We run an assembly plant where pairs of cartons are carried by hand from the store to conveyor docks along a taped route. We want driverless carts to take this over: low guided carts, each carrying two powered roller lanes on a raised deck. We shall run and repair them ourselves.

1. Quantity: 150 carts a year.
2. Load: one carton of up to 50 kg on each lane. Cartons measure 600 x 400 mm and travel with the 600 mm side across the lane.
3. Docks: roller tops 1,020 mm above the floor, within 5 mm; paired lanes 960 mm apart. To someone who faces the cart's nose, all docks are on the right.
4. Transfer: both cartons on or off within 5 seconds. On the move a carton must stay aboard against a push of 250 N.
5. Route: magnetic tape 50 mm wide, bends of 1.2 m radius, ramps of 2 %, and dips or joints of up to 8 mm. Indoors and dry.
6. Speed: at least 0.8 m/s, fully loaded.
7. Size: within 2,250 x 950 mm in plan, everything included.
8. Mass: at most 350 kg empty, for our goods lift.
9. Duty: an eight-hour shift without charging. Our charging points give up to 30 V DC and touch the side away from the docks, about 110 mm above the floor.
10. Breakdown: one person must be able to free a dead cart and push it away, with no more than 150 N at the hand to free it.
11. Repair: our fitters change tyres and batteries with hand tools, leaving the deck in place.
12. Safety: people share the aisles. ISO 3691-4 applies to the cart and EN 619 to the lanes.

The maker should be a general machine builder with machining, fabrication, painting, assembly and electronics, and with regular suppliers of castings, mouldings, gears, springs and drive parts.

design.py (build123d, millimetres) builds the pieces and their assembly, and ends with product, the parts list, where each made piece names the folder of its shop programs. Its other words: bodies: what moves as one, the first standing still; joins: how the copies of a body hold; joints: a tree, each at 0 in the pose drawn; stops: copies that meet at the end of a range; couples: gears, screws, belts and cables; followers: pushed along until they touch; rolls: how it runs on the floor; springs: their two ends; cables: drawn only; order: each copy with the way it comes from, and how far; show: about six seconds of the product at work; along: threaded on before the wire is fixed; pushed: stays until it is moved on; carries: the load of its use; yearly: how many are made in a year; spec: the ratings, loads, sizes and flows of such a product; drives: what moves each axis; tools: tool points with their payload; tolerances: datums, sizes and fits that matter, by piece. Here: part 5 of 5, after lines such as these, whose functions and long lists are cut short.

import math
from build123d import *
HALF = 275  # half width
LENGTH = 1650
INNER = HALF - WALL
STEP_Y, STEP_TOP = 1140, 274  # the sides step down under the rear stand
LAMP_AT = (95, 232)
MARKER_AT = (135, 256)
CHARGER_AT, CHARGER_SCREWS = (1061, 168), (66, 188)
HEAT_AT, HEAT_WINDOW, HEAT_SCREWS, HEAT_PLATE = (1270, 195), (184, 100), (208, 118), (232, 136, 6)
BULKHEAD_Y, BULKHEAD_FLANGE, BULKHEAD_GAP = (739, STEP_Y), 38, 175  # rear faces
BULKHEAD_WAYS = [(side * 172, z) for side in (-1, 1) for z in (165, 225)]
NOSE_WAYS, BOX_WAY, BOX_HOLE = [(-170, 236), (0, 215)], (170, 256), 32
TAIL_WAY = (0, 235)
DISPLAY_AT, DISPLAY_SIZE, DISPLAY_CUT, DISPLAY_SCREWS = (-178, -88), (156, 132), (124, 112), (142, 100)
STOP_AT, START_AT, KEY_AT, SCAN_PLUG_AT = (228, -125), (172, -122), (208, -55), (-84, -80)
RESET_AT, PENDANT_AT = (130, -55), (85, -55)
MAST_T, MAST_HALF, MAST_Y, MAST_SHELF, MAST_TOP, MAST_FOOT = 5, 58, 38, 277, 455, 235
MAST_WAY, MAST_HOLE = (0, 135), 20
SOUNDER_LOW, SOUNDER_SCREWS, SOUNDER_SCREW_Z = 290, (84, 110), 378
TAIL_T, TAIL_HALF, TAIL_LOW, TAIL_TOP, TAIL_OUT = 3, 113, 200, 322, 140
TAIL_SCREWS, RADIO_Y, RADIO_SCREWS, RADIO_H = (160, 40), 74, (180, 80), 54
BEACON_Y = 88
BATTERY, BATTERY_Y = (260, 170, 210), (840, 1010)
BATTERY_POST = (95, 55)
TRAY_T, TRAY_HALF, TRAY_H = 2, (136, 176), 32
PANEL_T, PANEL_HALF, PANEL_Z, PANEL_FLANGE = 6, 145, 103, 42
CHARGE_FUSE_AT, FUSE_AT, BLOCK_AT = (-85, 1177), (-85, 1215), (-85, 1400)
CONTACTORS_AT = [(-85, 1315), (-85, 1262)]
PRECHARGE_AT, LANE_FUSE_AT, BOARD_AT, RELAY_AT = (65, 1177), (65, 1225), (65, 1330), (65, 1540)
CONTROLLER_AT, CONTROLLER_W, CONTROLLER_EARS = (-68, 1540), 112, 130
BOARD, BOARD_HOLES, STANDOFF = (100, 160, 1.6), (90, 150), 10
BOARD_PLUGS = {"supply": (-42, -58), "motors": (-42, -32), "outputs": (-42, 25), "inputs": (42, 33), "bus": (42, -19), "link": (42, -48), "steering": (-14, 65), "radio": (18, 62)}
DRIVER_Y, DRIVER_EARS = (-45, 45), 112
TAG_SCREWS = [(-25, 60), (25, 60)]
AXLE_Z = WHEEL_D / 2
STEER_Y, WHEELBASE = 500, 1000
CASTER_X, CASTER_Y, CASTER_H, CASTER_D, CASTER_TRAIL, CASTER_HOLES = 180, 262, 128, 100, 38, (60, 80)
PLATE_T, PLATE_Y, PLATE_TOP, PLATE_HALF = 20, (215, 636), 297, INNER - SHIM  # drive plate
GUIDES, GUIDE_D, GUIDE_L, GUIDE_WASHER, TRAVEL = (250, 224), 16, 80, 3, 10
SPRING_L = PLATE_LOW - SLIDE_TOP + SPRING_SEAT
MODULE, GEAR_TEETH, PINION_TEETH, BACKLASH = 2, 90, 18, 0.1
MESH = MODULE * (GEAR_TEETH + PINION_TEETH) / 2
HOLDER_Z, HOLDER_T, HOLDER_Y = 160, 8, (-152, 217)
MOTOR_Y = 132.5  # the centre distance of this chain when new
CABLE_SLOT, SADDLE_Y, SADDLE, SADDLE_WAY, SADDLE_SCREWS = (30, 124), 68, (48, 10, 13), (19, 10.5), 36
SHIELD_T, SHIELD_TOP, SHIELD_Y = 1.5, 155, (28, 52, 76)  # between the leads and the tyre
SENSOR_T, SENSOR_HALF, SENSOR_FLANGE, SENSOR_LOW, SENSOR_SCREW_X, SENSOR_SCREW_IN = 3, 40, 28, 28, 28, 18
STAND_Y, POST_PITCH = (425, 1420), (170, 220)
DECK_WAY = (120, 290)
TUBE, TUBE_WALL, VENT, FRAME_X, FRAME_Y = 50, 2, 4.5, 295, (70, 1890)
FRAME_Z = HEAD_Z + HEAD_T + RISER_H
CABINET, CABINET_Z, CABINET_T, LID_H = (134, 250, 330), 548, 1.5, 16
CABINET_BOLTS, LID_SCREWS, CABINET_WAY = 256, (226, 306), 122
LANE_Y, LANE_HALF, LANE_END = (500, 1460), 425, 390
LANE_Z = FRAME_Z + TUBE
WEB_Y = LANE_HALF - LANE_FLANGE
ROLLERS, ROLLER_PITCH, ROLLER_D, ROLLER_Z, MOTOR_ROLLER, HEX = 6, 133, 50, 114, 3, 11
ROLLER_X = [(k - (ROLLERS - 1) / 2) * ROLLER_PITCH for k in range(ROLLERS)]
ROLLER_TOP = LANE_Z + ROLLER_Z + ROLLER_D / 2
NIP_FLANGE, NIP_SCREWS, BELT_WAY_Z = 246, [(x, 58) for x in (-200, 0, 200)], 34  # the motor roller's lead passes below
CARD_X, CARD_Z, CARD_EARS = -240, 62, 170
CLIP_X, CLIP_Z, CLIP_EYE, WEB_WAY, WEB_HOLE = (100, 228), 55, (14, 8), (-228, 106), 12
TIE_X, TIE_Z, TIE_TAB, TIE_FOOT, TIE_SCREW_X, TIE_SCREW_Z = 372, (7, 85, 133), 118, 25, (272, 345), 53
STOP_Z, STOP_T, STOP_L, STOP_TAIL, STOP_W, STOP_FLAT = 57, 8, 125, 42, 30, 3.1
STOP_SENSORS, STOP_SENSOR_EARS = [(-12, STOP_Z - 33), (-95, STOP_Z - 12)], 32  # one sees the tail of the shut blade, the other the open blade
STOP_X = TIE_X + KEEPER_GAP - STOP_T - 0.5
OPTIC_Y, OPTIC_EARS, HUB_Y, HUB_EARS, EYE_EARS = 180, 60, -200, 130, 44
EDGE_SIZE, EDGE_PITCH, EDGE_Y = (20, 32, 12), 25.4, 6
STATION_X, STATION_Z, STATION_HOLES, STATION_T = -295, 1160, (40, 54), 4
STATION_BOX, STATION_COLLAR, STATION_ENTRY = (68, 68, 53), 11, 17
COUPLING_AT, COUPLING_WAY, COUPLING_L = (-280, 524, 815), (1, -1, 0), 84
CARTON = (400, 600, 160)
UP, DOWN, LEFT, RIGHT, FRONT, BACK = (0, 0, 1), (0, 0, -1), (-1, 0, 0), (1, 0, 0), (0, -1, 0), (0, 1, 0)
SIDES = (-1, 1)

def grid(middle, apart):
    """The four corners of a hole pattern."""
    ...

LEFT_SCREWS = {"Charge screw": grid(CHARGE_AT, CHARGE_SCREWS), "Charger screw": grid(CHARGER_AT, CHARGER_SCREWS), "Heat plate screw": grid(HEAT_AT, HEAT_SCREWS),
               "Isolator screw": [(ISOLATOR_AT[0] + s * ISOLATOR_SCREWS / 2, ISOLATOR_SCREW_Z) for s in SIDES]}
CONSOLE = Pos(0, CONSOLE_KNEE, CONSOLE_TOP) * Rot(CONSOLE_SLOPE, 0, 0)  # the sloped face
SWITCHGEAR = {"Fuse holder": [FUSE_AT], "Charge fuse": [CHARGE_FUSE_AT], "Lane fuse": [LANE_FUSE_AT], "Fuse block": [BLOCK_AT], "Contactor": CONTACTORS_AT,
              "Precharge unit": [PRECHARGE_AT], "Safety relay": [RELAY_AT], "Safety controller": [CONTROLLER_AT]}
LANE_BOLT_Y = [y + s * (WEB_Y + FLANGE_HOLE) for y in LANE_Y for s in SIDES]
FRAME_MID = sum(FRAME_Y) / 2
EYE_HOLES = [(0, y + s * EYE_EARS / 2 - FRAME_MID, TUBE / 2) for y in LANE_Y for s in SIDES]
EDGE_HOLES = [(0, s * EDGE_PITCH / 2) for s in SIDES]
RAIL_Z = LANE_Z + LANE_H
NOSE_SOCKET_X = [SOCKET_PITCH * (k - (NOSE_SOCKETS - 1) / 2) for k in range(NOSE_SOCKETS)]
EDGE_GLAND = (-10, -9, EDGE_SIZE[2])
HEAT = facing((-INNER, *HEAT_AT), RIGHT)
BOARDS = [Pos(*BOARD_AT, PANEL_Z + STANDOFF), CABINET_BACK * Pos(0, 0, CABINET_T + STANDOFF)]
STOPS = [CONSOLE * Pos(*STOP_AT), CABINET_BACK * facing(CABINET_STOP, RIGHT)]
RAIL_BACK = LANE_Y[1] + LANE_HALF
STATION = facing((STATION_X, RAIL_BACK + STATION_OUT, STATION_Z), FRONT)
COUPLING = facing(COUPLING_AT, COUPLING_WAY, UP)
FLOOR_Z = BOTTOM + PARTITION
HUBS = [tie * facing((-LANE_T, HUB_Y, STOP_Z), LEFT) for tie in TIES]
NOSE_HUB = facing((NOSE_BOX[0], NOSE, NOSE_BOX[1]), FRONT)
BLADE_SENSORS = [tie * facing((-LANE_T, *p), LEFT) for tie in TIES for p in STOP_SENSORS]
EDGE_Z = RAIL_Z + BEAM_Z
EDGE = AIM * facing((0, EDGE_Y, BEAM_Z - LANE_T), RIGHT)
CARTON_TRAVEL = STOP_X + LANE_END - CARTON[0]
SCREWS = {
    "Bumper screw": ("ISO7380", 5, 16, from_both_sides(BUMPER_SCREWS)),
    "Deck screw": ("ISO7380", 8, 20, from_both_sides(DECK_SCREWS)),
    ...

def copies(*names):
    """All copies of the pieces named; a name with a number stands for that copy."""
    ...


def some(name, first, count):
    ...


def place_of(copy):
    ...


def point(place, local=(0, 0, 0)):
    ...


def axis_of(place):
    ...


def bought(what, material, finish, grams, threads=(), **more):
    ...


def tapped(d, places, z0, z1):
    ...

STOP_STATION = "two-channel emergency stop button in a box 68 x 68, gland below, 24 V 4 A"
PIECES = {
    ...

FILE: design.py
    "Docking optic": bought("optical data link 24 V 1 W, NPN input, PNP output", "abs", "black plastic", 60),
    "Lane sensor": bought("diffuse photoelectric sensor 24 V 0.5 W", "abs", "yellow plastic", 35),
    "Edge sensor": bought("miniature retro-reflective laser sensor 24 V 1 W, class 1, 3 m, two M3 threads at 25.4", "abs", "yellow plastic", 15, tapped(3, EDGE_HOLES, 0, EDGE_SIZE[2])),
    "Cable coupling": bought("moulded M12 coupling in a self-adhesive holder", "tpe", "#d9c21e plastic", 30),
    "Stop station": bought(STOP_STATION, "abs", "#d9c21e plastic", 125, tapped(4, grid((0, 0), STATION_HOLES), 0, 10)),
    "Station head": bought(STOP_STATION, "pa6", "#7a1414 plastic", 14),
    "Carton": bought("carton 600 x 400 x 160", "card", "#8a6a42", 600, prop=True),
}

LANE_NAMES = ("front", "rear")
HANDS = ("left", "right")


def roller_copy(lane, k):
    return f"Motor roller-{lane + 1}" if k == MOTOR_ROLLER else f"Roller-{lane * (ROLLERS - 1) + k + (k < MOTOR_ROLLER)}"


def axle_copy(lane, k):
    return roller_copy(lane, k).replace("Motor roller", "Motor axle").replace("Roller", "Roller axle")


def roller_joint(lane, k):
    return f"{LANE_NAMES[lane]} lane" if k == MOTOR_ROLLER else f"{LANE_NAMES[lane]} roller {k + 1}"


EACH_ROLLER = [(lane, k) for lane in range(2) for k in range(ROLLERS)]
BODIES = {
    "frame": [],
    "slide": copies("Slide plate", "Lift plate", "Guide sleeve", "Guide bush", "Sleeve nut", "Pivot housing", "Steering gear", "Gear screw", "Taper cup", "Pivot seal", "Dust cap", "Pivot grommet", "Steering stop-1", "Steering stop-2"),
    "holder": copies("Holder plate", "Pivot", "Pivot screw", "Pivot nut", "Taper cone", "Short cheek", "Motor cheek", "Cheek screw", "Dowel", "Axle outer ring", "Drive gearhead",
                     "Drive motor", "Drive brake", "Drive encoder", "Gearhead screw", "Bearing retainer", "Retainer screw", "Chain", "Chain guard", "Guard post", "Chain guard screw", "Steering gearhead", "Steering motor",
                     "Steering screw", "Potentiometer", "Potentiometer nut", "Steering stop-3", "Cable saddle", "Saddle screw", "Tyre shield", "Sensor bracket", "Bracket screw", "Tape sensor", "Sensor screw"),
    "drive wheel": copies("Drive axle", "Drive wheel", "Drive tread", "Wheel key", "Sprocket key", "Axle spacer", "Axle inner ring", "Wheel sprocket", "Sprocket washer", "Lock washer", "Sprocket screw"),
    "motor shaft": copies("Drive shaft", "Motor sprocket", "Sprocket set screw"),
    "steering pinion": copies("Steering shaft", "Steering pinion", "Pinion set screw-1"),
    "sensor pinion": copies("Potentiometer shaft", "Sensor pinion", "Pinion set screw-2"),
    "release": copies("Cam shaft", "Lift cam", "Spring pin", "Lever hub", "Release lever", "Lever handle", "Plunger body", "Limit pin"),
    "lock pin": copies("Plunger pin"),
    "isolator": copies("Isolator handle"),
    **{f"{hand} caster": [f"Caster fork-{k + 1}"] for k, hand in enumerate(HANDS)},
    **{f"{hand} caster wheel": [f"Caster wheel-{k + 1}"] for k, hand in enumerate(HANDS)},
    **{f"{hand} rear wheel": [f"Rear wheel-{k + 1}", f"Rear tread-{k + 1}"] for k, hand in enumerate(HANDS)},
    **{roller_joint(*r): [roller_copy(*r)] for r in EACH_ROLLER},
    **{f"{lane} stop": [f"{name}-{k + 1}" for name in ("Load stop", "Stop shaft", "Stop set screw")] for k, lane in enumerate(LANE_NAMES)},
    **{f"{lane} carton": [f"Carton-{k + 1}"] for k, lane in enumerate(LANE_NAMES)},
}


def joint(name, on, copy, axis, kind="hinge", moves=None, **more):
    return {"name": name, "type": kind, "on": on, "moves": moves or name, "at": point(place_of(copy)), "axis": list(axis), **more}


JOINTS = [
    joint("suspension", "frame", "Slide plate-1", UP, "slide", "slide", range=[-TRAVEL, TRAVEL]),
    joint("steering", "slide", "Steering gear-1", UP, moves="holder", range=[-90, 90]),
    joint("drive", "holder", "Drive wheel-1", RIGHT, moves="drive wheel"),
    joint("motor shaft", "holder", "Drive shaft-1", RIGHT),
    joint("steering pinion", "holder", "Steering pinion-1", UP),
    joint("sensor pinion", "holder", "Sensor pinion-1", UP),
    joint("release", "frame", "Cam shaft-1", RIGHT, range=[0, 90], after={"lock pin": 6}, holds_by=["Plunger pin-1", "Right side-1"]),
    joint("lock pin", "release", "Plunger pin-1", RIGHT, "slide", range=[0, 6]),
    joint("isolator", "frame", "Isolator handle-1", RIGHT, range=[0, 90], holds_by=["Isolator handle-1", "Isolator-1"]),
    *[joint(f"{hand} caster", "frame", f"Caster fork-{k + 1}", UP) for k, hand in enumerate(HANDS)],
    *[joint(f"{hand} caster wheel", f"{hand} caster", f"Caster wheel-{k + 1}", RIGHT) for k, hand in enumerate(HANDS)],
    *[joint(f"{hand} rear wheel", "frame", f"Rear wheel-{k + 1}", RIGHT) for k, hand in enumerate(HANDS)],
    *[joint(roller_joint(*r), "frame", roller_copy(*r), BACK) for r in EACH_ROLLER],
    *[joint(f"{lane} stop", "frame", f"Load stop-{k + 1}", RIGHT, range=[0, 90]) for k, lane in enumerate(LANE_NAMES)],
    *[joint(f"{lane} carton", "frame", f"Carton-{k + 1}", RIGHT, "slide", range=[-CARTON_TRAVEL, CARTON[0] + 20], after={f"{lane} stop": 90}, loose=True) for k, lane in enumerate(LANE_NAMES)],
]
COUPLES = [
    {"follows": "motor shaft", "drive": "drive", "between": ["Motor sprocket-1", "Wheel sprocket-1"], "belt": "Chain-1"},
    *[{"follows": name, "drive": "steering", "ratio": GEAR_TEETH / PINION_TEETH, "between": [name.capitalize() + "-1", "Steering gear-1"]} for name in ("steering pinion", "sensor pinion")],
    *[{"follows": roller_joint(lane, k), "drive": roller_joint(lane, near), "between": [roller_copy(lane, k), roller_copy(lane, near)], "belt": f"Belt-{lane * (ROLLERS - 1) + min(k, near) + 1}"}
      for lane in range(2) for k, near in ((2, 3), (1, 2), (0, 1), (4, 3), (5, 4))],
]


def join(how, firsts, seconds):
    """Each of the first copies to each of the second."""
    return [[a, b, how] for a in copies(*firsts) for b in copies(*seconds)]


def pairs(how, first, seconds):
    """Each copy of a piece to the copy that stands at its place in the list."""
    return [[a, b, how] for a, b in zip(copies(first), copies(*seconds))]


def twice(name):
    return [copy for copy in copies(name) for _ in SIDES]


# Welds are MIG fillets; long seams in sheet are stitched, 30 mm in every 120, and listed as whole seams
# Dowels, spring pins, bushes, clinch nuts and ribbed plugs bring their own oversize, and are drawn at the size of their holes
JOINS = [
    *join("weld", ["Front bulkhead", "Bulkhead", "Rear wall", "Battery floor", "Rear floor", "Wheel cover", "Caster beam"], ["Left side", "Right side"]),
    *join("weld", ["Rear floor"], ["Bulkhead-2", "Wheel cover"]),
    *join("weld", ["Wheel cover"], ["Rear wall"]),
    *pairs("weld", "Plate rest", twice("Left side") + twice("Right side")),
    *join("weld", ["Battery floor"], ["Bulkhead", "Battery tray"]),
    *[j for name in ("Ledge", "Bay wall", "Nose floor") for j in pairs("weld", name, ["Left side", "Right side"])],
    *join("weld", ["Bay wall", "Nose floor"], ["Front bulkhead"]),
    *join("weld", ["Ledge"], ["Rear wall", "Bulkhead-2"]),
    *pairs("weld", "Nose floor", ["Bay wall"]),
    *join("weld", ["Bumper plate"], ["Bumper"]),
    *join("weld", ["Lift plate"], ["Slide plate"]),
    *join("weld", ["Release lever"], ["Lever hub"]),
    *join("weld", ["Front post", "Cabinet post"], ["Front foot", "Head plate-1"]),
    *pairs("weld", "Post sleeve", twice("Cabinet post")),
    *join("weld", ["Caster nut"], ["Caster beam"]),
    *join("weld", ["Rear post"], ["Head plate-2"]),
    *pairs("weld", "Rear post", twice("Rear foot")),
    *join("weld", ["Front cross tube", "Cross tube"], ["Long tube"]),
    *[j for k in range(2) for j in join("weld", some("Riser", 2 * k + 1, 2), some("Cross tube", 2 * k + 1, 2))],
    *pairs("weld", "Frame sleeve", twice("Riser")),
    *pairs("weld", "Rail sleeve", twice("Foot rail")),
    *pairs("weld", "Lane sleeve", ["Long tube"] * len(LANE_BOLT_Y)),
    *join("press", ["Guide shaft"], ["Drive plate"]),
    *pairs("press", "Guide bush", twice("Guide sleeve")),
    *join("press", ["Taper cup", "Pivot seal", "Dust cap"], ["Pivot housing"]),
    *join("press", ["Axle inner ring-2"], ["Drive axle"]),
    *join("press", ["Axle outer ring-1"], ["Motor cheek"]),
    *join("press", ["Dowel"], ["Holder plate"]),
    *join("press", ["Limit pin"], ["Release lever"]),
    *pairs("press", "Steering stop", ["Slide plate", "Slide plate", "Holder plate"]),
    *pairs("press", "Torque nut", twice("Lane channel")),
    *pairs("stake", "Rivet nut", [tube for tube in copies("Long tube") for _ in EYE_HOLES]),
    *pairs("stake", "Earthing nut", ["Long tube", "Front cross tube"]),
    *pairs("glue", "Battery pad", ["Battery strap"]),
    *join("glue", ["Tray liner"], ["Battery tray"]),
    *pairs("press", "Hanger bush", ["Cam hanger"]),
    *join("press", ["Spring pin"], ["Cam shaft"]),
    *join("press", ["Clinch nut"], ["Console"]),
    *join("press", ["Cover nut"], ["Wheel cover"]),
    *join("glue", ["Reflector"], ["Rear guide rail"]),
    *join("glue", ["Cable coupling"], ["Cross tube-2"]),
    *[j for plugs, tubes in (("Rail plug", "Foot rail"), ("Tube plug", "Long tube"), ("Riser plug", "Riser")) for j in pairs("press", plugs, twice(tubes))],
]


def put(way, travel, *names):
    """One step: the copies come in together along one straight line."""
    return [{"put": copies(*names), "from": list(way), "travel": travel}]


def each(way, travel, *names):
    return [step for copy in copies(*names) for step in put(way, travel, copy)]


def first(*names):
    return [{"put": copies(*names)}]


def along(path, *names):
    return [{"put": copies(*names), "path": path}]


def insert(*names, travel=None):
    """Screws, nuts and the like, each along its own axis."""
    steps = {}
    for copy in copies(*names):
        name = copy.rsplit("-", 1)[0]
        steps.setdefault((name, *axis_of(place_of(copy))), []).append(copy)
    return [{"put": batch, "from": list(key[1:]), "travel": travel or (SCREWS[key[0]][2] + 3 if key[0] in SCREWS else 20)} for key, batch in steps.items()]


def tuck(travel, way, *names):
    """Nuts and screws in a narrow place: along their axis, and to it by the moves that way(x, y) gives."""
    steps = {}
    for copy in copies(*names):
        place = place_of(copy)
        steps.setdefault((tuple(travel * v for v in axis_of(place)), *way(*point(place)[:2])), []).append(copy)
    return [{"put": batch, "path": [list(move) for move in path]} for path, batch in steps.items()]


def sideways(far, y, middle):
    return (0, math.copysign(far, y - middle), 0)


def group(name, *steps):
    return [{"group": name, "steps": sum(steps, [])}]


def lane_steps(k):
    n, name = k + 1, LANE_NAMES[k]
    two = lambda piece: some(piece, 2 * k + 1, 2)
    four = lambda piece: some(piece, 4 * k + 1, 4)
    return [
        *group(f"{name} tie", first(f"Lane tie-{n}"), put(LEFT, 60, f"Stop motor-{n}", f"Stop shaft-{n}"), insert(*four("Stop motor screw")),
               insert(*two("Stop sensor"), *four("Stop sensor screw"), f"Stop pad-{n}"), put(RIGHT, 30, f"Load stop-{n}"),
               insert(f"Stop set screw-{n}", *two("Keeper spacer"), f"Stop keeper-{n}", *two("Keeper screw"), *two("Keeper nut")),
               insert(f"Distribution box-{n}", *two("Box screw"), f"Docking optic-{n}", *two("Optic screw"))),
        *group(f"{name} lane", first(f"Lane channel-{n}"), insert(*two("Torque nut")), *[put(BACK, 40, roller_copy(k, r), axle_copy(k, r)) for r in range(ROLLERS)], put(BACK, 60, f"Nip guard-{n}"),
               [{"put": [belt], "in_place": "wound"} for belt in some("Belt", (ROLLERS - 1) * k + 1, ROLLERS - 1)], put(BACK, 40, f"Belt channel-{n}"),
               put(UP, 50, f"Belt guard-{n}"), insert(*some("Belt guard screw", 3 * k + 1, 3), *some("Nip guard screw", 3 * k + 1, 3)),
               put(RIGHT, 160, f"@{name} tie"), insert(*four("Tie screw"), *four("Tie nut")),
               put(LEFT, 80, f"Nip filler-{n}"), insert(*two("Filler screw")), tuck(20, lambda x, y: [(40, 0, 0), (0, 0, -100)], *two("Filler nut")), put(LEFT, 40, f"End guard-{n}"), insert(*four("Guard screw")),
               tuck(14, lambda x, y: [sideways(70, y, LANE_Y[k])], *four("Guard nut")),
               insert(f"Torque plate-{n}", *two("Torque screw")), put(FRONT, 50, f"Driver card-{n}", f"Card plug-{n}"), insert(*two("Card screw"), *two("Cable clip"), *two("Clip screw"), *two("Lane grommet"))),
        *put(UP, 200, f"@{name} lane"), *insert(*four("Lane screw")), *tuck(16, lambda x, y: [sideways(70, y, LANE_Y[k]), (0, 0, 260)], *four("Lane nut")),
    ]


ORDER = [
    # the welded body
    *first("Left side"), *each(RIGHT, 300, "Bulkhead"), *put(DOWN, 40, "Battery floor"), *put(UP, 300, "Front bulkhead"), *put(BACK, 40, "Rear wall"), *put(DOWN, 200, "Caster beam"), *insert("Caster nut"),
    *group("wheel cover", first("Wheel cover"), insert("Cover nut")), *put(DOWN, 160, "@wheel cover"), *put(DOWN, 160, "Rear floor"),
    *put(RIGHT, 260, "Right side"), *each(UP, 60, "Ledge", "Plate rest"), *each(UP, 120, "Bay wall"), *each(UP, 120, "Nose floor"), *put(UP, 300, "Battery tray"),
    *insert("Bulkhead grommet", "Wall grommet", "Box grommet"),
    # wheels
    *[step for k in (1, 2) for step in put(DOWN, 140, f"Caster plate-{k}", f"Caster fork-{k}", f"Caster wheel-{k}")],
    *tuck(16.5, lambda x, y: [(math.copysign(24, x * (abs(x) - CASTER_X)), 0, 0), (0, 0, -130)], "Caster screw"),
    *group("rear axle", first("Rear axle"), *[put(way, 90, f"Rear bearings-{k}", f"Rear wheel-{k}", f"Rear tread-{k}") + put(way, 30, f"Axle plate-{k}") for k, way in ((1, LEFT), (2, RIGHT))]),
    *put(DOWN, 160, "@rear axle"), *put(DOWN, 80, *some("Shim", 7, 4)), *insert("Axle screw"),
    *insert("Tag reader", "Tag screw"), *along([[0, -20, 0], [0, 0, 110]], "Nose box"), *insert("Box screw-5", "Box screw-6"),
    # the drive unit
    *group("motor cheek", first("Motor cheek"), put(RIGHT, 20, "Axle inner ring-1", "Axle outer ring-1"), insert("Bearing retainer", "Retainer screw", "Guard post")),
    *group("fork", first("Drive axle"), put(RIGHT, 20, "Axle inner ring-2", "Axle outer ring-2"), insert("Wheel key"), put(LEFT, 120, "Drive wheel", "Drive tread"), put(LEFT, 70, "Axle spacer-1"),
           put(LEFT, 60, "@motor cheek"), put(RIGHT, 30, "Short cheek"),
           put(RIGHT, 60, "Drive gearhead", "Drive shaft", "Drive motor", "Drive brake", "Drive encoder"), insert("Gearhead screw"), put(LEFT, 50, "Axle spacer-2"), insert("Sprocket key"),
           each(LEFT, 50, "Wheel sprocket", "Motor sprocket"), insert("Sprocket washer", "Lock washer", "Sprocket screw", "Sprocket set screw"), [{"put": ["Chain-1"], "in_place": "opened"}],
           put(LEFT, 50, "Chain guard"), insert("Chain guard screw")),
    *group("holder", first("Holder plate"), put(UP, 30, "Dowel"), put(UP, 20, "Pivot"), insert("Pivot screw"), put(DOWN, 20, "Cable saddle"), put(DOWN, 20, "Tyre shield"), insert("Saddle screw"),
           put(DOWN, 130, "Steering gearhead", "Steering motor", "Steering shaft"), insert("Steering screw"), put(DOWN, 50, "Potentiometer", "Potentiometer shaft"),
           insert("Potentiometer nut", "Steering pinion", "Sensor pinion", travel=40), insert("Pinion set screw", "Steering stop-3"),
           each(DOWN, 30, "Sensor bracket"), insert("Bracket screw"), each(DOWN, 40, "Tape sensor"), insert("Sensor screw")),
    *[step for k in (1, 2) for step in group(f"sleeve {k}", first(f"Guide sleeve-{k}"), insert(*some("Guide bush", 2 * k - 1, 2), travel=30))],
    *group("slide", first("Slide plate"), each(UP, 20, "Lift plate"), each(DOWN, 40, "@sleeve 1", "@sleeve 2"), insert("Sleeve nut"), put(DOWN, 60, "Pivot housing"), put(DOWN, 30, "Steering gear"), insert("Gear screw"),
           put(DOWN, 40, "Taper cup-1", "Taper cone-1"), put(DOWN, 20, "Pivot seal"), put(UP, 40, "Taper cup-2", "Taper cone-2"), insert("Steering stop-1", "Steering stop-2")),
    *group("cams", first("Cam shaft"), put(RIGHT, 130, "Lift cam-2"), put(UP, 30, "Spring pin-2")),
    *[step for k, way in ((1, RIGHT), (2, LEFT)) for step in group(f"hanger {k}", first(f"Cam hanger-{k}"), put(way, 20, f"Hanger bush-{k}"))],
    *group("drive unit", first("Drive plate"), put(DOWN, 30, "Guide shaft"), insert("Guide washer"), put(DOWN, 20, "Spring"), put(DOWN, 240, "@slide"), insert("Guide screw", travel=110),
           put(RIGHT, 470, "@cams"), put(LEFT, 130, "Lift cam-1"), put(DOWN, 60, "Spring pin-1"),
           put(LEFT, 110, "@hanger 1"), put(RIGHT, 120, "@hanger 2"), insert("Hanger screw"), put(DOWN, 220, "@holder"), insert("Pivot nut", "Dust cap", "Pivot grommet", travel=70)),
    *put(UP, 320, "@drive unit"), *put(UP, 40, *some("Shim", 1, 6)), *insert("Deck screw"), *put(DOWN, 170, "@fork"), *insert("Cheek screw"),
    *group("lever", first("Lever hub"), put(RIGHT, 20, "Release lever"), put(RIGHT, 30, "Limit pin"), put(RIGHT, 30, "Plunger body", "Plunger pin"), insert("Lever handle")),
    *put(RIGHT, 50, "@lever"), *put(DOWN, 240, "Spring pin-3"),
    # electrics and batteries
    *group("drivers", first("Heat plate"), insert("Drive amplifier", "Steering amplifier", "Driver screw")),
    *along([[130, 0, 0], [0, 0, 200]], "@drivers"), *along([[130, 0, 0], [0, 0, 270]], "Isolator", "Isolator handle"), *along([[130, 0, 0], [0, 0, 260]], "Charger"),
    *along([[20, 0, 0], [0, 0, 270]], "Charge housing", "Charge block", "Charge shoe"), *insert(*LEFT_SCREWS),
    *group("controls", first("Control plate"), insert(*SWITCHGEAR, "Switchgear screw", "Standoff", "Controller board-1", *some("Board screw", 1, 4))),
    *put(UP, 220, "@controls"), *insert("Plate screw", "Plate foot screw"),
    *each(UP, 300, "Tray liner"), *each(UP, 300, "Battery"), *[step for k in (1, 2) for step in group(f"strap {k}", first(f"Battery strap-{k}"), put(DOWN, 220, f"Battery pad-{k}")) + put(UP, 300, f"@strap {k}")],
    *insert("Strap screw"),
    # nose and tail
    *put(FRONT, 170, "Mast bracket"), *insert("Mast screw", "Mast grommet"), *put(FRONT, 130, "Scanner", "Scanner cap"), *insert("Scanner screw"),
    *insert("Amber lamp", "Panel nut-6", "Marker lamp", "Marker nut", travel=40),
    *group("console", first("Console"), insert("Clinch nut"), put(axis_of(CONSOLE), 40, "Display", "Screen"), insert("Display screw"), put(axis_of(CONSOLE), 50, "Stop button-1", "Stop head-1"),
           insert("Start button", "Reset button", "Key switch", "Socket", *some("Panel nut", 1, 4), "Socket nut", travel=50)),
    *put(UP, 260, "@console"), *insert("Fascia screw", "Console screw"), *put(FRONT, 60, "Sounder"), *insert("Sounder screw"),
    *group("bumper", first("Bumper"), put(UP, 60, "Bumper plate")), *put(FRONT, 170, "@bumper"), *insert("Bumper screw"),
    *[step for k, s in ((1, -1), (3, 1)) for step in along([[-20 * s, 0, 0], [0, 0, -80]], f"Bumper nut-{k}") + along([[-20 * s, 0, 0], [0, 0, 50], [0, -80, 0]], f"Bumper nut-{k + 1}")],
    *put(BACK, 30, "Tail bracket"), *insert("Tail screw", "Radio box", "Radio screw", "Beacon"),
    # stands and upper frame
    *group("front stand", first("Front foot"), each(UP, 20, "Front post", "Cabinet post"), put(UP, 20, "Head plate-1"), insert("Post sleeve", "Deck grommet", travel=50)), *put(UP, 40, "@front stand"),
    *tuck(100, lambda x, y: [sideways(300, y, STAND_Y[0])], "Front foot screw"),
    *[step for k in (1, 2) for step in group(f"rail {k}", first(f"Foot rail-{k}"), insert(*some("Rail sleeve", 2 * k - 1, 2), *some("Rail plug", 2 * k - 1, 2), travel=50)) + put(UP, 60, f"@rail {k}")],
    *group("rear stand", first("Head plate-2"), each(DOWN, 20, "Rear post", "Rear foot")), *put(UP, 40, "@rear stand"), *insert("Rear foot screw"),
    *along([[0, 0, 40], [0, 100, 0], [-600, 0, 0]], "Deck cover"),
    *group("hatch", first("Rear cover"), insert("Cover handle", "Handle screw")), *along([[0, 0, 220], [0, 560, 0]], "@hatch"), *insert("Cover screw"),
    *group("cabinet", first("Cabinet"), insert("Cabinet grommet", "Controller board-2", travel=150), insert(*some("Board screw", 5, 4)),
           put(BACK, 50, "Stop button-2", "Stop head-2"), insert("Panel nut-5", travel=50)),
    *put(RIGHT, 40, "@cabinet"), *insert("Cabinet screw", "Cabinet nut"), *put(RIGHT, 50, "Cabinet lid"), *insert("Lid screw"),
    *group("upper frame", first("Long tube-1"), each(RIGHT, 20, "Front cross tube", "Cross tube", "Long tube-2"), each(DOWN, 20, "Riser"), insert("Frame sleeve", "Lane sleeve", travel=60),
           insert("Tube plug", "Riser plug", "Rivet nut", "Lane sensor", "Eye screw", "Earthing nut", "Earthing screw")),
    *put(UP, 60, "@upper frame"), *insert("Frame screw"), *tuck(40, lambda x, y: [sideways(300, y, STAND_Y[y > FRAME_MID])], "Frame nut"),
    # lanes
    *lane_steps(0), *lane_steps(1),
    *each(UP, 30, "Guide rail", "Rear guide rail"), *insert("Rail screw"), *tuck(20, lambda x, y: [sideways(70, y, FRAME_MID)], "Rail nut"),
    *insert("Aiming bracket", "Aiming screw", "Edge sensor", "Edge screw", "Reflector"),
    *put(BACK, 20, "Station plate"), *put(UP, 80, "Stop station", "Station head"), *insert("Station screw", "Station nut"), *along([[0, 0, -5], [-120, 0, 0]], "Cable coupling"),
    *each(UP, 120, "Carton"),
]


def cable(d, colour, *corners, bend=4):
    """Runs through the corners, each rounded to bend diameters or what its legs allow. A body's name among them carries the corners after it."""
    body, points = "frame", []
    for corner in corners:
        if isinstance(corner, str):
            body = corner
        else:
            points.append((body, Vector(corner)))
    legs = [b - a for (_, a), (_, b) in zip(points, points[1:])]
    ways = [leg.normalized() for leg in legs]
    turns = [0, *(math.tan(math.radians(a.get_angle(b)) / 2) for a, b in zip(ways, ways[1:])), 0]
    room = [leg.length / max(turns[k] + turns[k + 1], 1e-6) for k, leg in enumerate(legs)]
    through = [(*points[0], ways[0])]
    for k, (body, corner) in enumerate(points[1:-1], 1):
        cut = turns[k] * min(bend * d, room[k - 1], room[k])
        through += [(body, corner - ways[k - 1] * cut, ways[k - 1]), (body, corner + ways[k] * cut, ways[k])]
    through.append((*points[-1], ways[-1]))
    through = [a for a, b in zip(through, through[1:]) if (a[1] - b[1]).length > 1] + through[-1:]
    return {"d": d, "finish": f"{colour} rubber", "through": [[body, [round(v, 1) for v in at], [round(v, 3) + 0.0 for v in way]] for body, at, way in through]}


def lead(place, local, out):
    """From a terminal, along the z axis of its place."""
    return [point(place, local), point(place, (*local[:2], local[2] + out))]


def plug(board, name, out, shift=0):
    x, y = BOARD_PLUGS[name]
    return lead(BOARDS[board], (x, y + shift, BOARD[2]), out)


def stud(unit, dx, dy, height, to):
    """From a terminal of the switchgear up to the height to."""
    return [(unit[0] + dx, unit[1] + dy, z) for z in (PANEL_Z + height, to)]


def way(row, to):
    return stud(BLOCK_AT, 24, 22 * (row - 2), 36, to)


def negative(row, to):
    return stud(BLOCK_AT, -24, 22 * (row - 2), 36, to)


def relay(dx, end, to, at=RELAY_AT):
    return stud(at, dx, 41 * end, 76, to)


def controller(dx, end, to):
    return relay(dx, end, to, CONTROLLER_AT)


def precharge(dx, to):
    return stud(PRECHARGE_AT, dx, 0, 34, to)


def amplifier(k, dy, z, out):
    """Into the plug field, from out before it."""
    return lead(HEAT, (DRIVER_Y[k] + dy, z - HEAT_AT[1], HEAT_PLATE[2] + 36), out)[::-1]


def forward(x, z):
    """Through the grommets of both bulkheads."""
    return [(x, STEP_Y + 36, z), (x, BULKHEAD_Y[0] - 36, z)]


def behind(at, depth, out):
    """Into the back of a unit in the console."""
    return lead(CONSOLE, (*at, -depth), -out)[::-1]


def over_the_slide(x, z):
    """Under the drive plate, between cam hanger and guide shaft."""
    return [(x, PLATE_Y[1] + 10, z), (x, 335, z)]


def from_amplifier(k, dy, x, y):
    """To the place in the left low grommet that a lead at x, y in the pivot has."""
    way_x, way_z = BULKHEAD_WAYS[0]
    return amplifier(k, dy, way_z - y, way_x + x + INNER - HEAT_PLATE[2] - 36)[::-1]


def down_the_pivot(d, colour, start, side, x, y, *ends, layer=0):
    """A lead that keeps the place x, y in the pivot's bore. A loop in the front bay gives the slack for suspension and steering;
    below, it lies on the tyre shield as far as the clamp on its side, and goes on through the ends, given from the steering axis."""
    (way_x, way_z), top, out = BULKHEAD_WAYS[2], PLATE_TOP - 10 - y, math.copysign(1, y)
    mouth, clamp = (z + layer + d / 2 + 0.1 for z in (SHIELD_TOP, HOLDER_Z - SADDLE_WAY[1]))
    below = [(x, y, mouth), (x, out * (SHIELD_Y[0] + 5), mouth), (x, out * (SHIELD_Y[1] + 6), clamp), (x, out * (SHIELD_Y[2] + 4 * d - 12), clamp), *ends]
    return cable(d, colour, *start, *forward(side * way_x + x, way_z - y), (side * 160 + x, 664, 216 - y), (side * 110, 690 - side * x, top - 22), (x, 680 - side * x, top), (x, STEER_Y + y, top),
                 "holder", *[(a, STEER_Y + b, z) for a, b, z in below], bend=3.4)


def nose_socket(k, out=57):
    return lead(NOSE_HUB, (NOSE_SOCKET_X[k], 0, 28), out)


def box_way(dx, dz, *along):
    return [(BOX_WAY[0] + dx, y, BOX_WAY[1] + dz) for y in along]


def from_nose_box(k, dx, dz, back):
    """Out of a socket, over the box, and through the bulkhead."""
    start = nose_socket(k)
    return [*start, *box_way(dx, dz, start[1][1], back)]


def beside(at, dx, dy, depth=30):
    """A terminal on the side of a unit in the console."""
    return point(CONSOLE, (at[0] + dx, at[1] + dy, -depth))


def lane_socket(k, dy, out):
    return lead(HUBS[k], (dy, 0, 28), out)


def under_box(k, dy):
    """Into the foot of a lane's distribution box, over the long tube."""
    x, y, z = point(HUBS[k], (dy, 0, 10))
    return [(FRAME_X - 50, y, LANE_Z + 16), (x, y, LANE_Z + 16), (x, y, z - 15)]


def lane_cables(k):
    y, z, web = LANE_Y[k], LANE_Z + STOP_Z, LANE_Y[k] - WEB_Y
    clip_y, clip_z, card_x, motor_x, way_x = web - CLIP_EYE[1], LANE_Z + CLIP_Z - CLIP_EYE[0], CARD_X + 76, ROLLER_X[MOTOR_ROLLER], WEB_WAY[0]
    way_z, back_z, axle_z, back, low = LANE_Z + WEB_WAY[1], LANE_Z + BELT_WAY_Z, LANE_Z + ROLLER_Z, y + WEB_Y, LANE_Z + 14
    drop = [[(300, web - 44, LANE_Z + 16), (308, web - 70, LANE_Z - 26), (255, web - 58, LANE_Z - 44)], [(260, web - 58, LANE_Z + 20), (240, web - 58, LANE_Z - 44)]][k]
    return [
        cable(8, "light grey", (card_x, web - 12, clip_z + 14), (card_x + 30, web - 12, clip_z + 8), (-50, clip_y, clip_z - 6), (70, clip_y, clip_z - 2), (262, clip_y, clip_z - 2), *drop,
              (220, web + 26, LANE_Z - 44), (220, web + 34, z - 10), (265, y + HUB_Y - 45, z), *lane_socket(k, -45, 40)[:1]),
        cable(5, "black", (motor_x, back + 8, axle_z), (motor_x, back + 30, axle_z), (-way_x, back + 30, back_z), (-way_x, back - 55, back_z), (-way_x + 10, back - 110, z + 15), (way_x, web + 110, z + 15),
              (way_x, web + 45, way_z), (way_x, web - 20, way_z), (card_x - 10, web - 22, way_z + 18), (card_x + 36, web - 18, way_z - 14), (card_x + 20, web - 16, way_z - 38), (card_x, web - 16, way_z - 34)),
        cable(4, "black", *lane_socket(k, -27, 110), (180, y - 60, LANE_Z + 20), (-240, y, LANE_Z + 20), (10 - FRAME_X, y, LANE_Z + 20)),
        cable(4, "black", *lane_socket(k, -9, 90), (FRAME_X - 45, y, LANE_Z + 20), (FRAME_X - 10, y, LANE_Z + 20)),
        # these pass the lane sensor below its lens
        cable(4, "black", *lane_socket(k, 9, 29), (312, y - 170, low), (312, y + 150, low), (325, y + OPTIC_Y, z), (TIE_X, y + OPTIC_Y, z)),
        cable(5, "black", *lane_socket(k, 27, 22), (319, y - 152, low), (319, y + 96, low), (326, y + 136, z - 22), (352.5, y + 136, z), (352.5, y + 96, z)),
        *[cable(4, "black", *lane_socket(k, 45, 15), (326, y - 130, LANE_Z + height), *lead(BLADE_SENSORS[2 * k + n], (0, 0, 14), 29)[::-1]) for n, (_, height) in enumerate(STOP_SENSORS)],
    ]


POST_Z, POST_X_OUT = FLOOR_Z + TRAY_T + BATTERY[2] + 6, BATTERY_POST[0] + 8
POST_Y = (BATTERY_Y[0] + BATTERY_POST[1], BATTERY_Y[1] - BATTERY_POST[1])
LOW_WAY, HIGH_WAY = (CABINET_Z + s * CABINET_WAY for s in SIDES)
MAST, UNDER_FRAME = STAND_Y[0], FRAME_Z - 16
FIRST, SECOND = CONTACTORS_AT
POWER = [
    cable(8, "black", (BATTERY_POST[0], POST_Y[0] + 8, POST_Z), (BATTERY_POST[0], POST_Y[1] - 8, POST_Z)),
    cable(8, "red", (-POST_X_OUT, POST_Y[1], POST_Z), (-166, POST_Y[1], POST_Z), (-166, 1080, 230), (-166, 1180, 230), *stud(FUSE_AT, 22, 3, 38, 222)[::-1]),
    cable(8, "black", (-POST_X_OUT, POST_Y[0], POST_Z), (-178, POST_Y[0], POST_Z), (-178, 1080, 230), (-178, 1180, 230), (-150, 1260, 256), *negative(2, 256)[::-1]),
    cable(8, "red", *stud(FUSE_AT, -22, 0, 38, 170), (-156, FUSE_AT[1], 170), (-156, FUSE_AT[1], 104), (44 - INNER, FUSE_AT[1], 104)),
    cable(8, "red", (44 - INNER, 1190, 70), (-156, 1190, 70), (-156, 1356, 70), (-156, 1356, 224), *way(0, 224)[::-1]),
    cable(7, "red", *way(1, 236), *stud(FIRST, -22, 0, 66, 236)[::-1]),
    cable(7, "red", *stud(FIRST, 22, 0, 66, 196), *stud(SECOND, 22, 2, 66, 196)[::-1]),
    cable(6, "red", *stud(SECOND, -24, -3, 66, 212), *amplifier(0, 20, 212, 30)),
    cable(6, "red", *stud(SECOND, -24, 3, 66, 200), *amplifier(1, -5, 200, 30)),
    cable(6, "black", *negative(0, 186), *amplifier(0, 22, 186, 36)),
    cable(6, "black", *negative(1, 180), (-180, 1378, 180), *amplifier(1, 18, 180, 30)),
    *[cable(7, colour, (44 - INNER, 960, z), (-186, 960, z), (-186, 1040, z), (58 - INNER, 1040, z)) for colour, z in (("red", 122), ("black", 100))],
    cable(7, "black", (58 - INNER, 1036, POST_Z), (-187, 1036, POST_Z), (-187, 864, POST_Z), (-BATTERY_POST[0], 864, POST_Z), (-BATTERY_POST[0], POST_Y[0] - 8, POST_Z)),
    cable(7, "red", (58 - INNER, CHARGER_AT[0], 196), (-172, CHARGER_AT[0], 196), (-172, 1105, 177.5), (-172, CHARGE_FUSE_AT[1], 177.5), *stud(CHARGE_FUSE_AT, -22, 0, 38, 177.5)[::-1]),
    cable(6, "red", *stud(CHARGE_FUSE_AT, 22, -3, 38, 166), *stud(FUSE_AT, 22, -4, 38, 166)[::-1]),
    cable(4, "red", *way(3, 176), *plug(0, "supply", 62, 2.5)[::-1]),
    cable(4, "black", *stud(BLOCK_AT, -24, 19.5, 36, 164), (-40, 1408, 164), (-30, 1290, 164), *plug(0, "supply", 49, -2.5)[::-1]),
    cable(5, "red", *stud(SECOND, -17.5, 0, 66, 226), *stud(LANE_FUSE_AT, -22, -8, 34, 226)[::-1]),
    cable(5, "black", *stud(BLOCK_AT, -24, 24.5, 36, 190), (-30, 1404, 190), (-20, 1256, 190), *stud(LANE_FUSE_AT, -22, 8, 34, 190)[::-1]),
    cable(5, "grey", *plug(0, "bus", 130), (-120, 1335, 246), *amplifier(1, 20, 230, 30)),
    cable(4, "grey", *amplifier(0, 24, 232, 20)[::-1], *amplifier(1, -24, 232, 20)),
]
SAFETY = [
    cable(4, "red", *way(4, 214), *relay(-26, -1, 214)[::-1]),
    cable(4, "black", *negative(4, 204), *relay(-16, -1, 204)[::-1]),
    cable(5, "black", *relay(-4, -1, 220), *stud(FIRST, 0, 16, 56, 220)[::-1]),  # coil and mirror contact
    cable(4, "black", *relay(8, -1, 238), *stud(SECOND, 0, 16, 56, 238)[::-1]),  # mirror contact
    cable(4, "red", *relay(16, -1, 254), *precharge(9, 254)[::-1]),  # the relay's second contact
    cable(4, "black", *stud(BLOCK_AT, -24, 40, 36, 172), (-40, 1424, 172), (-8, 1200, 172), *precharge(-9, 172)[::-1]),  # 0 V
    cable(4, "black", *precharge(0, 184), *stud(SECOND, 0, -16, 56, 184)[::-1]),  # the second coil, both its leads
    *[cable(4, "red", *precharge(dx, z), *stud(SECOND, -dx, -4, 66, z)[::-1]) for dx, z in ((-22, 204), (22, 246))],  # across the main contact
    cable(6, "yellow", *relay(-24, 1, 212), *controller(7, 1, 212)[::-1]),
    cable(5, "grey", *plug(0, "inputs", 114, 22), *controller(32, -1, 228.6)[::-1]),  # warning field and state
    cable(6, "grey", *controller(-10, -1, 252), (-160, 1400, 252), (-200, 1372, 254), (-205, 1262, 250), *amplifier(0, 8, 226, 30)),  # encoder and Hall sensors, passed on
    cable(4, "grey", *controller(41, -1, 194), *plug(0, "steering", 79.4)[::-1]),  # steering angle, passed on, and its 5 V
    *[cable(5, "yellow", *controller(dx, -1, z), (x, 1400, z), *amplifier(k, -10, z, x + INNER - HEAT_PLATE[2] - 36)) for k, dx, x, z in ((0, -21, -190, 222), (1, -31, -200, 216))],  # safe torque off
    cable(5, "yellow", *relay(24, 1, 244), (120, 1480, 244), *forward(178, 236), *over_the_slide(218, 268), *box_way(6, -6, 230, 100), beside(STOP_AT, 0, 36), beside(STOP_AT, 0, 9.5)),
    cable(4, "yellow", *relay(24, -1, 232), (150, 1400, 240), *forward(184, 233), *over_the_slide(218, 258), *box_way(-2, -7, 230, 122), beside(RESET_AT, 9.5, 0)),
    cable(4, "yellow", beside(RESET_AT, -9.5, 0, 17), beside(PENDANT_AT, 6.5, 0, 17)),  # the pendant's held button
    cable(6, "yellow", *controller(-41, 1, 238), (-172, 1450, 238), (-186, 1250, 248), *forward(-172, 218), *over_the_slide(-200, 260), (-166, 230, 237), (-166, 140, 237), (-120, 110, 216), *behind(SCAN_PLUG_AT, 20, 40)),
    cable(6, "yellow", point(CONSOLE, (SCAN_PLUG_AT[0], SCAN_PLUG_AT[1] - 10, 9)), (-82, 50, 285), (-70, 20, 279), (-58, -6, 262), (-36, -10, 244), (-20, 16, 238)),
]
TAPE_TOP = SENSOR_LOW + 30

WHEEL = [
    *[down_the_pivot(4, "black", from_amplifier(0, -26 + 6 * k, x, y), -1, x, y, (x, MOTOR_Y + 7 * (1 - k), 135), (60, MOTOR_Y + 7 * (1 - k), 135), layer=6.2)
      for k, (x, y) in enumerate(((-6.3, 5.8), (-2.1, 8.3), (2.1, 8.3)))],  # the drive's phases, 2.5 mm2 each
    down_the_pivot(4, "black", [*controller(-43, -1, 200), (-165.7, 1440, 200), (-165.7, 1380, 159.2)], -1, 6.3, 5.8, (6.3, 103, 153), (120, 103, 153), (120, MOTOR_Y, 130), (120, MOTOR_Y, AXLE_Z + 28), layer=6.2),  # brake
    down_the_pivot(6, "grey", [*controller(-51, -1, 208), (-172, 1452, 208), (-168.6, 1386, 163.6)], -1, 3.4, 1.4, (3.4, 112, 143), (142, 112, 146), (142, MOTOR_Y, 122), (142, MOTOR_Y, AXLE_Z + 20)),  # encoder and Hall sensors
    down_the_pivot(7, "black", from_amplifier(1, -22, 4.6, -5.6), -1, 4.6, -5.6, (MESH, -92, 150), (MESH, -52, 126), (MESH, -52, 95)),  # steering motor
    down_the_pivot(5, "grey", plug(0, "bus", 49.4, -8), 1, -3, 1, (-20, 110, 146), (-20, 200, 146), (-20, 200, TAPE_TOP)),
    down_the_pivot(5, "grey", plug(0, "bus", 55.6, 8), 1, -6.4, -5.2, (-45, -136, 146), (-45, -136, TAPE_TOP)),
    down_the_pivot(4, "grey", [*controller(50, -1, 196), (20, 1462, 186), (170.4, 1430, 173.6)], 1, -1.6, -8.6, (-1.6, 12 - MESH, 151.6)),  # potentiometer
]
NOSE_CABLES = [
    cable(8, "grey", *plug(0, "inputs", 112), *forward(180, 226), *over_the_slide(208, 264), *from_nose_box(6, 7, 3, 230)[::-1]),
    cable(4, "black", *from_nose_box(5, 0, 1, 190), (-174, 190, 241), (-174, 140, 241), (-225, MARKER_AT[0] - 12, 240), (-245, *MARKER_AT), (13 - HALF, *MARKER_AT)),
    cable(6, "grey", *from_nose_box(4, 0, 8, 214), (-174, 214, 232), (-174, 145, 232), (-176, 120, 214), *behind((DISPLAY_AT[0], DISPLAY_AT[1] - 25), 28, 30)),
    cable(5, "grey", *from_nose_box(3, -6, 4, 196), (30, 182, 236), (30, 179, TAG_SCREWS[0][1] + 25)),
    cable(5, "black", *from_nose_box(2, -8, -2, 204), (0, 204, 215), (*MAST_WAY, 215), (*MAST_WAY, SOUNDER_SCREW_Z - 40), (0, MAST_Y, SOUNDER_SCREW_Z - 40)),
    cable(5, "black", *nose_socket(1, 74), *behind(START_AT, 40, 20)),
    cable(5, "grey", *nose_socket(0, 50), beside(PENDANT_AT, 0, -34, 17), beside(PENDANT_AT, 0, -6.5, 17)),
    cable(4, "black", beside(START_AT, 9.5, 0, 22), beside(START_AT, KEY_AT[0] - START_AT[0], 0, 22), beside(KEY_AT, 0, -9.5, 22)),
    cable(4, "black", beside(START_AT, -9.5, 0), (130, 56, 240), (LAMP_AT[0], 64, LAMP_AT[1]), (LAMP_AT[0], 34, LAMP_AT[1])),
    cable(4, "black", *nose_socket(5, 50), (220, nose_socket(5, 50)[1][1], MARKER_AT[1]), (228, *MARKER_AT), (HALF - 13, *MARKER_AT)),  # both markers share a Y-lead
    *[cable(5, "black", *plug(0, name, 120), (x, 1590, TAIL_WAY[1]), (x, LENGTH + y, TAIL_WAY[1]), (x, LENGTH + y, z))
      for name, x, y, z in (("outputs", -2.6, BEACON_Y, TAIL_TOP + RADIO_H - 10), ("radio", 4, RADIO_Y - 6, TAIL_TOP))],
]
DECK = [
    cable(8, "yellow", *stud(LANE_FUSE_AT, 22, 0, 34, 232), *forward(164, 226), *over_the_slide(188, 254), (DECK_WAY[0] - 6, DECK_WAY[1], 244), (DECK_WAY[0] - 6, DECK_WAY[1], 335),
          (25, 296, 425), (88, 330, 590), (165, 370, 700), (246, MAST - 8, 770), (246, MAST - 8, LANE_Z + 16), *under_box(0, 30), bend=12),
    cable(8, "yellow", *plug(0, "link", 102), *forward(176, 216), *over_the_slide(198, 254), (DECK_WAY[0] + 6, DECK_WAY[1] - 4, 244), (DECK_WAY[0] + 6, DECK_WAY[1] - 4, 345),
          (70, 320, 420), (150, 400, 510), (200, MAST, LOW_WAY), (312, MAST, LOW_WAY), (330, MAST + 42, LOW_WAY + 30), *plug(1, "link", 44)[::-1], bend=6),
    cable(5, "yellow", *relay(8, 1, 256), (110, 1480, 256), (150, 1260, 256), *forward(166, 236), *over_the_slide(188, 264), (DECK_WAY[0] + 3, DECK_WAY[1] + 8, 260), (DECK_WAY[0] + 3, DECK_WAY[1] + 8, 345),
          (190, MAST - 9, LOW_WAY - 6), (350, MAST - 9, LOW_WAY - 6), *lead(STOPS[1], (0, 0, -40), -26)[::-1]),
    cable(5, "yellow", point(STOPS[1], (9.5, 0, -30)), point(STOPS[1], (58, 0, -30)), (341, MAST + 11, HIGH_WAY - 4), (206, MAST + 11, HIGH_WAY - 4), (206, MAST + 11, FRAME_Z + 8), (-150, MAST + 11, FRAME_Z + 8),
          *[point(COUPLING, (0, 0, z)) for z in (COUPLING_L + 24, -24)], (24 - FRAME_X, 900, FRAME_Z - 4), (24 - FRAME_X, 1800, FRAME_Z - 4),
          *[(33 - FRAME_X, RAIL_BACK + 6, z) for z in (FRAME_Z - 4, RAIL_Z - 30)], *[point(STATION, (0, -STATION_BOX[1] / 2 - down, STATION_ENTRY)) for down in (46, 8)]),
    cable(7, "yellow", *plug(1, "motors", 40), (325, MAST - 8, HIGH_WAY + 2), (228, MAST - 8, HIGH_WAY + 2), (228, MAST - 8, LANE_Z + 16), *under_box(0, 0)),
    cable(7, "yellow", *plug(1, "inputs", 34), (313, MAST + 1, 620), (313, MAST + 2, HIGH_WAY + 8), (222, MAST + 2, HIGH_WAY + 8), (222, MAST + 2, UNDER_FRAME), (222, 1170, UNDER_FRAME), (222, 1200, LANE_Z + 16), *under_box(1, 0)),
    cable(7, "black", *under_box(0, -30)[::-1][:2], (190, LANE_Y[0] + HUB_Y - 30, LANE_Z + 16), (190, 600, LANE_Z + 16), (190, 760, UNDER_FRAME), (190, 1170, UNDER_FRAME), (190, 1230, LANE_Z + 16), *under_box(1, 30)),
    cable(4, "#d8d8b0", (CARD_X + 76, 101, 944), (-120, 102, 938), (-50, 105, 924.5), (70, 105, 928.2), (262, 105, 928.2), (320, 101, 922), (350, 98, 950), (372, 90, 1015), (396, 56, 1055), (420, 64, EDGE_Z - 9),
          *lead(EDGE, (*EDGE_GLAND[:2], EDGE_GLAND[2] + 2), 26)[::-1]),
    *lane_cables(0), *lane_cables(1),
]


def convey(x):
    """Both lanes turned so far that their cartons have moved by x."""
    return {f"{lane} {name}": value for lane in LANE_NAMES for name, value in (("carton", x), ("lane", round(360 * x / (math.pi * ROLLER_D))))}


product = {
    "name": "Tape-guided cart with two roller lanes",
    "yearly": 150,
    "pieces": PIECES,
    "bodies": BODIES,
    "joins": JOINS,
    "joints": JOINTS,
    "couples": COUPLES,
    "followers": [{"joint": "suspension", "between": ["Lift plate-2", "Lift cam-2"], "pushed": True}],
    "stops": [{"joint": "suspension", "at": -TRAVEL, "between": ["Slide plate-1", "Guide screw-1"]}, {"joint": "suspension", "at": TRAVEL, "between": ["Lift plate-1", "Drive plate-1"]},
              *[{"joint": "release", "at": at, "between": ["Limit pin-1", "Right side-1"]} for at in (0, 90)],
              *[{"joint": f"{lane} stop", "at": at, "between": [f"Load stop-{k + 1}", f"Keeper spacer-{2 * k + n}"]} for k, lane in enumerate(LANE_NAMES) for n, at in ((1, 0), (2, 90))]],
    "springs": [{"copy": copy, "from": ["slide", point(place_of(copy))], "to": ["frame", point(place_of(copy), (0, 0, SPRING_L))]} for copy in copies("Spring")],
    "rolls": {"along": list(FRONT), "driven_by": "drive",
              "wheels": [["drive", "Drive tread-1"], *[[f"{hand} {wheel}", f"{name}-{k + 1}"] for k, hand in enumerate(HANDS) for wheel, name in (("rear wheel", "Rear tread"), ("caster wheel", "Caster wheel"))]]},
    "drives": [
        {"joint": "drive", "by": ["Drive gearhead-1", "Drive shaft-1"], "rated": 17, "peak": 34, "speed": 720, "brake": True},  # 0.8 N m x 25 x 0.85; 0.94 m/s
        {"joint": "steering", "by": ["Steering gearhead-1", "Steering shaft-1"], "rated": 30, "peak": 38, "speed": 60},  # the gearbox bears 8 N m; x 5 x 0.95
        *[{"joint": f"{lane} lane", "by": [f"Motor axle-{k + 1}", f"Motor roller-{k + 1}"], "rated": 2.5, "peak": 6, "speed": 530} for k, lane in enumerate(LANE_NAMES)],  # 0.23 m/s
        *[{"joint": f"{lane} stop", "by": [f"Stop motor-{k + 1}", f"Stop shaft-{k + 1}"], "rated": 3.5, "peak": 5, "speed": 60} for k, lane in enumerate(LANE_NAMES)],
    ],
    "tools": [{"on": f"Motor roller-{k + 1}", "at": [ROLLER_X[MOTOR_ROLLER], y, LANE_Z + ROLLER_Z], "payload_kg": 50} for k, y in enumerate(LANE_Y)],
    "carries": [{"on": [roller_copy(lane, k) for k in (3, 4, 5)], "newtons": 490} for lane in range(2)],
    # Rails: 24 V 60 A from two 12 V 75 Ah batteries, by the 60 A fuse and the isolator to the fuse block. The contact pad feeds the 25 A charger, which lies
    #   on the battery's side of both, behind a 30 A fuse of its own: with the isolator off, nothing behind it is live, at the charging station either.
    #   24 V 30 A switched, by two contactors in series: drive amplifier (13 A, 26 peak) and steering amplifier (3 A) on the move; at a station the lanes (2 x 4 A), behind their 10 A fuse.
    #   24 V 5 A for controls: controller board 1, and board 2 by the link cable. 24 V 5 A: safety relay, safety controller, the contactors' coils and the scanner. 5 V 0.5 A: each board's own regulator.
    # Emergency stop: the three two-channel buttons go to the safety relay. Its first contact feeds the first contactor's coil, its second the precharge unit, and its third the safety controller's enable.
    #   Only the reset button, wired to the relay, sets it again, and only if both mirror contacts show their contactors open; the start button then starts the cart.
    #   The precharge unit, once fed, bridges the second contactor with 10 ohm (47 ms on the amplifiers' 4.7 mF), and feeds its coil 0.5 s later. Unfed, it leaves resistor and coil open.
    # Protective stop: the scanner's two outputs go to the safety controller. It opens both safe-torque-off channels of both amplifiers and the brake's lead, and leaves the contactors in.
    #   It closes by itself when the field has been clear for 2 s, and cannot undo an emergency stop.
    # Field selection (ISO 3691-4, PL d): the safety controller alone, by three pairs of opposed PNP outputs, from the encoder's sine and cosine and both tracks of the potentiometer.
    #   It stops the cart above 1 m/s, above 0.3 m/s backward, backward at all unless the pendant's button is held, and when two channels disagree. Board 1 only reads the warning field and the controller's state.
    # The pendant's button has two contacts. Their cores run from its socket to the reset button, along that button's lead to the safety relay, and on to the safety controller.
    # Drive motor: drive amplifier, by three cores of 2.5 mm2. Brake: the amplifier's brake output, through the safety controller.
    #   Encoder and Hall sensors: the 6 mm lead, to the safety controller and on to the amplifier.
    # Steering motor and its Hall sensors: steering amplifier, by the 7 mm hybrid cable. Both tape sensors: board 1's bus, which is biased and terminated on each board.
    # Potentiometer: its two tracks are wired in opposite senses, and go to the safety controller, which checks that they add up to 5 V.
    #   One goes on to board 1's steering plug, whose 5 V feeds both and is its converter's reference; 2.5 of its 3 turns give 0.2 degrees a count.
    # The pivot's leads run unbroken from the plugs of their units to screw terminals in the rear bay, and are threaded up from below.
    # Display, tag reader, pendant socket, start button, key switch, lamps and sounder: the nose box, whose trunk fans out to board 1's inputs, outputs and bus.
    # Radio: board 1's radio plug (24 V and RS-485). Beacon: an output of board 1.
    # Motor rollers: their driver cards, by the grey cable of each lane. Stop motors: board 2's bridges, limited to their rated 3.5 N m.
    # Lane sensors, optics, edge sensor and stop sensors: board 2's inputs. A stop sensor ends each stroke; the cart drives only with both blades seen shut
    #   and the edge beam clear, and a lane runs out only with its blade seen open. There is no fan.
    # A cable of several cores is drawn to one terminal of a unit; its other cores go to the terminals beside it, or on to the next unit
    # The harness is tied to walls, posts and tubes every 200 mm; the ties are left out
    "cables": POWER + SAFETY + WHEEL + NOSE_CABLES + DECK,
    # Holder plate, pivot and cheeks are screwed together in a jig, reamed for their dowels, and kept as a set
    "tolerances": {"together": [["Holder plate", name] for name in ("Pivot", "Short cheek", "Motor cheek")]},
    "order": ORDER,
    "show": [
        {"light": True, "move": {"drive": 540, "steering": 0}, "seconds": 1.5},
        {"move": {"steering": 50}, "seconds": 0.8},
        {"move": {"steering": -50}, "seconds": 1.2},
        {"move": {"steering": 0, "front stop": 90, "rear stop": 90}, "seconds": 1},
        {"move": convey(120), "seconds": 0.7},
        {"move": convey(10 - CARTON_TRAVEL), "seconds": 1.6},
        {"move": {"front stop": 0, "rear stop": 0, "drive": 900}, "seconds": 1.4},
    ],
    # eight hours take 1120 Wh, 62% of the batteries' 1800 Wh.
    "spec": {"grams": 321000, "volts": 24, "watts": 500, "run_hours": 8,
             "loads": [{"joint": "release", "newtons": 300}, {"on": "Load stop-1", "newtons": 250, "way": list(RIGHT), "at": [STOP_X, LANE_Y[0], ROLLER_TOP + 22]}]},
}
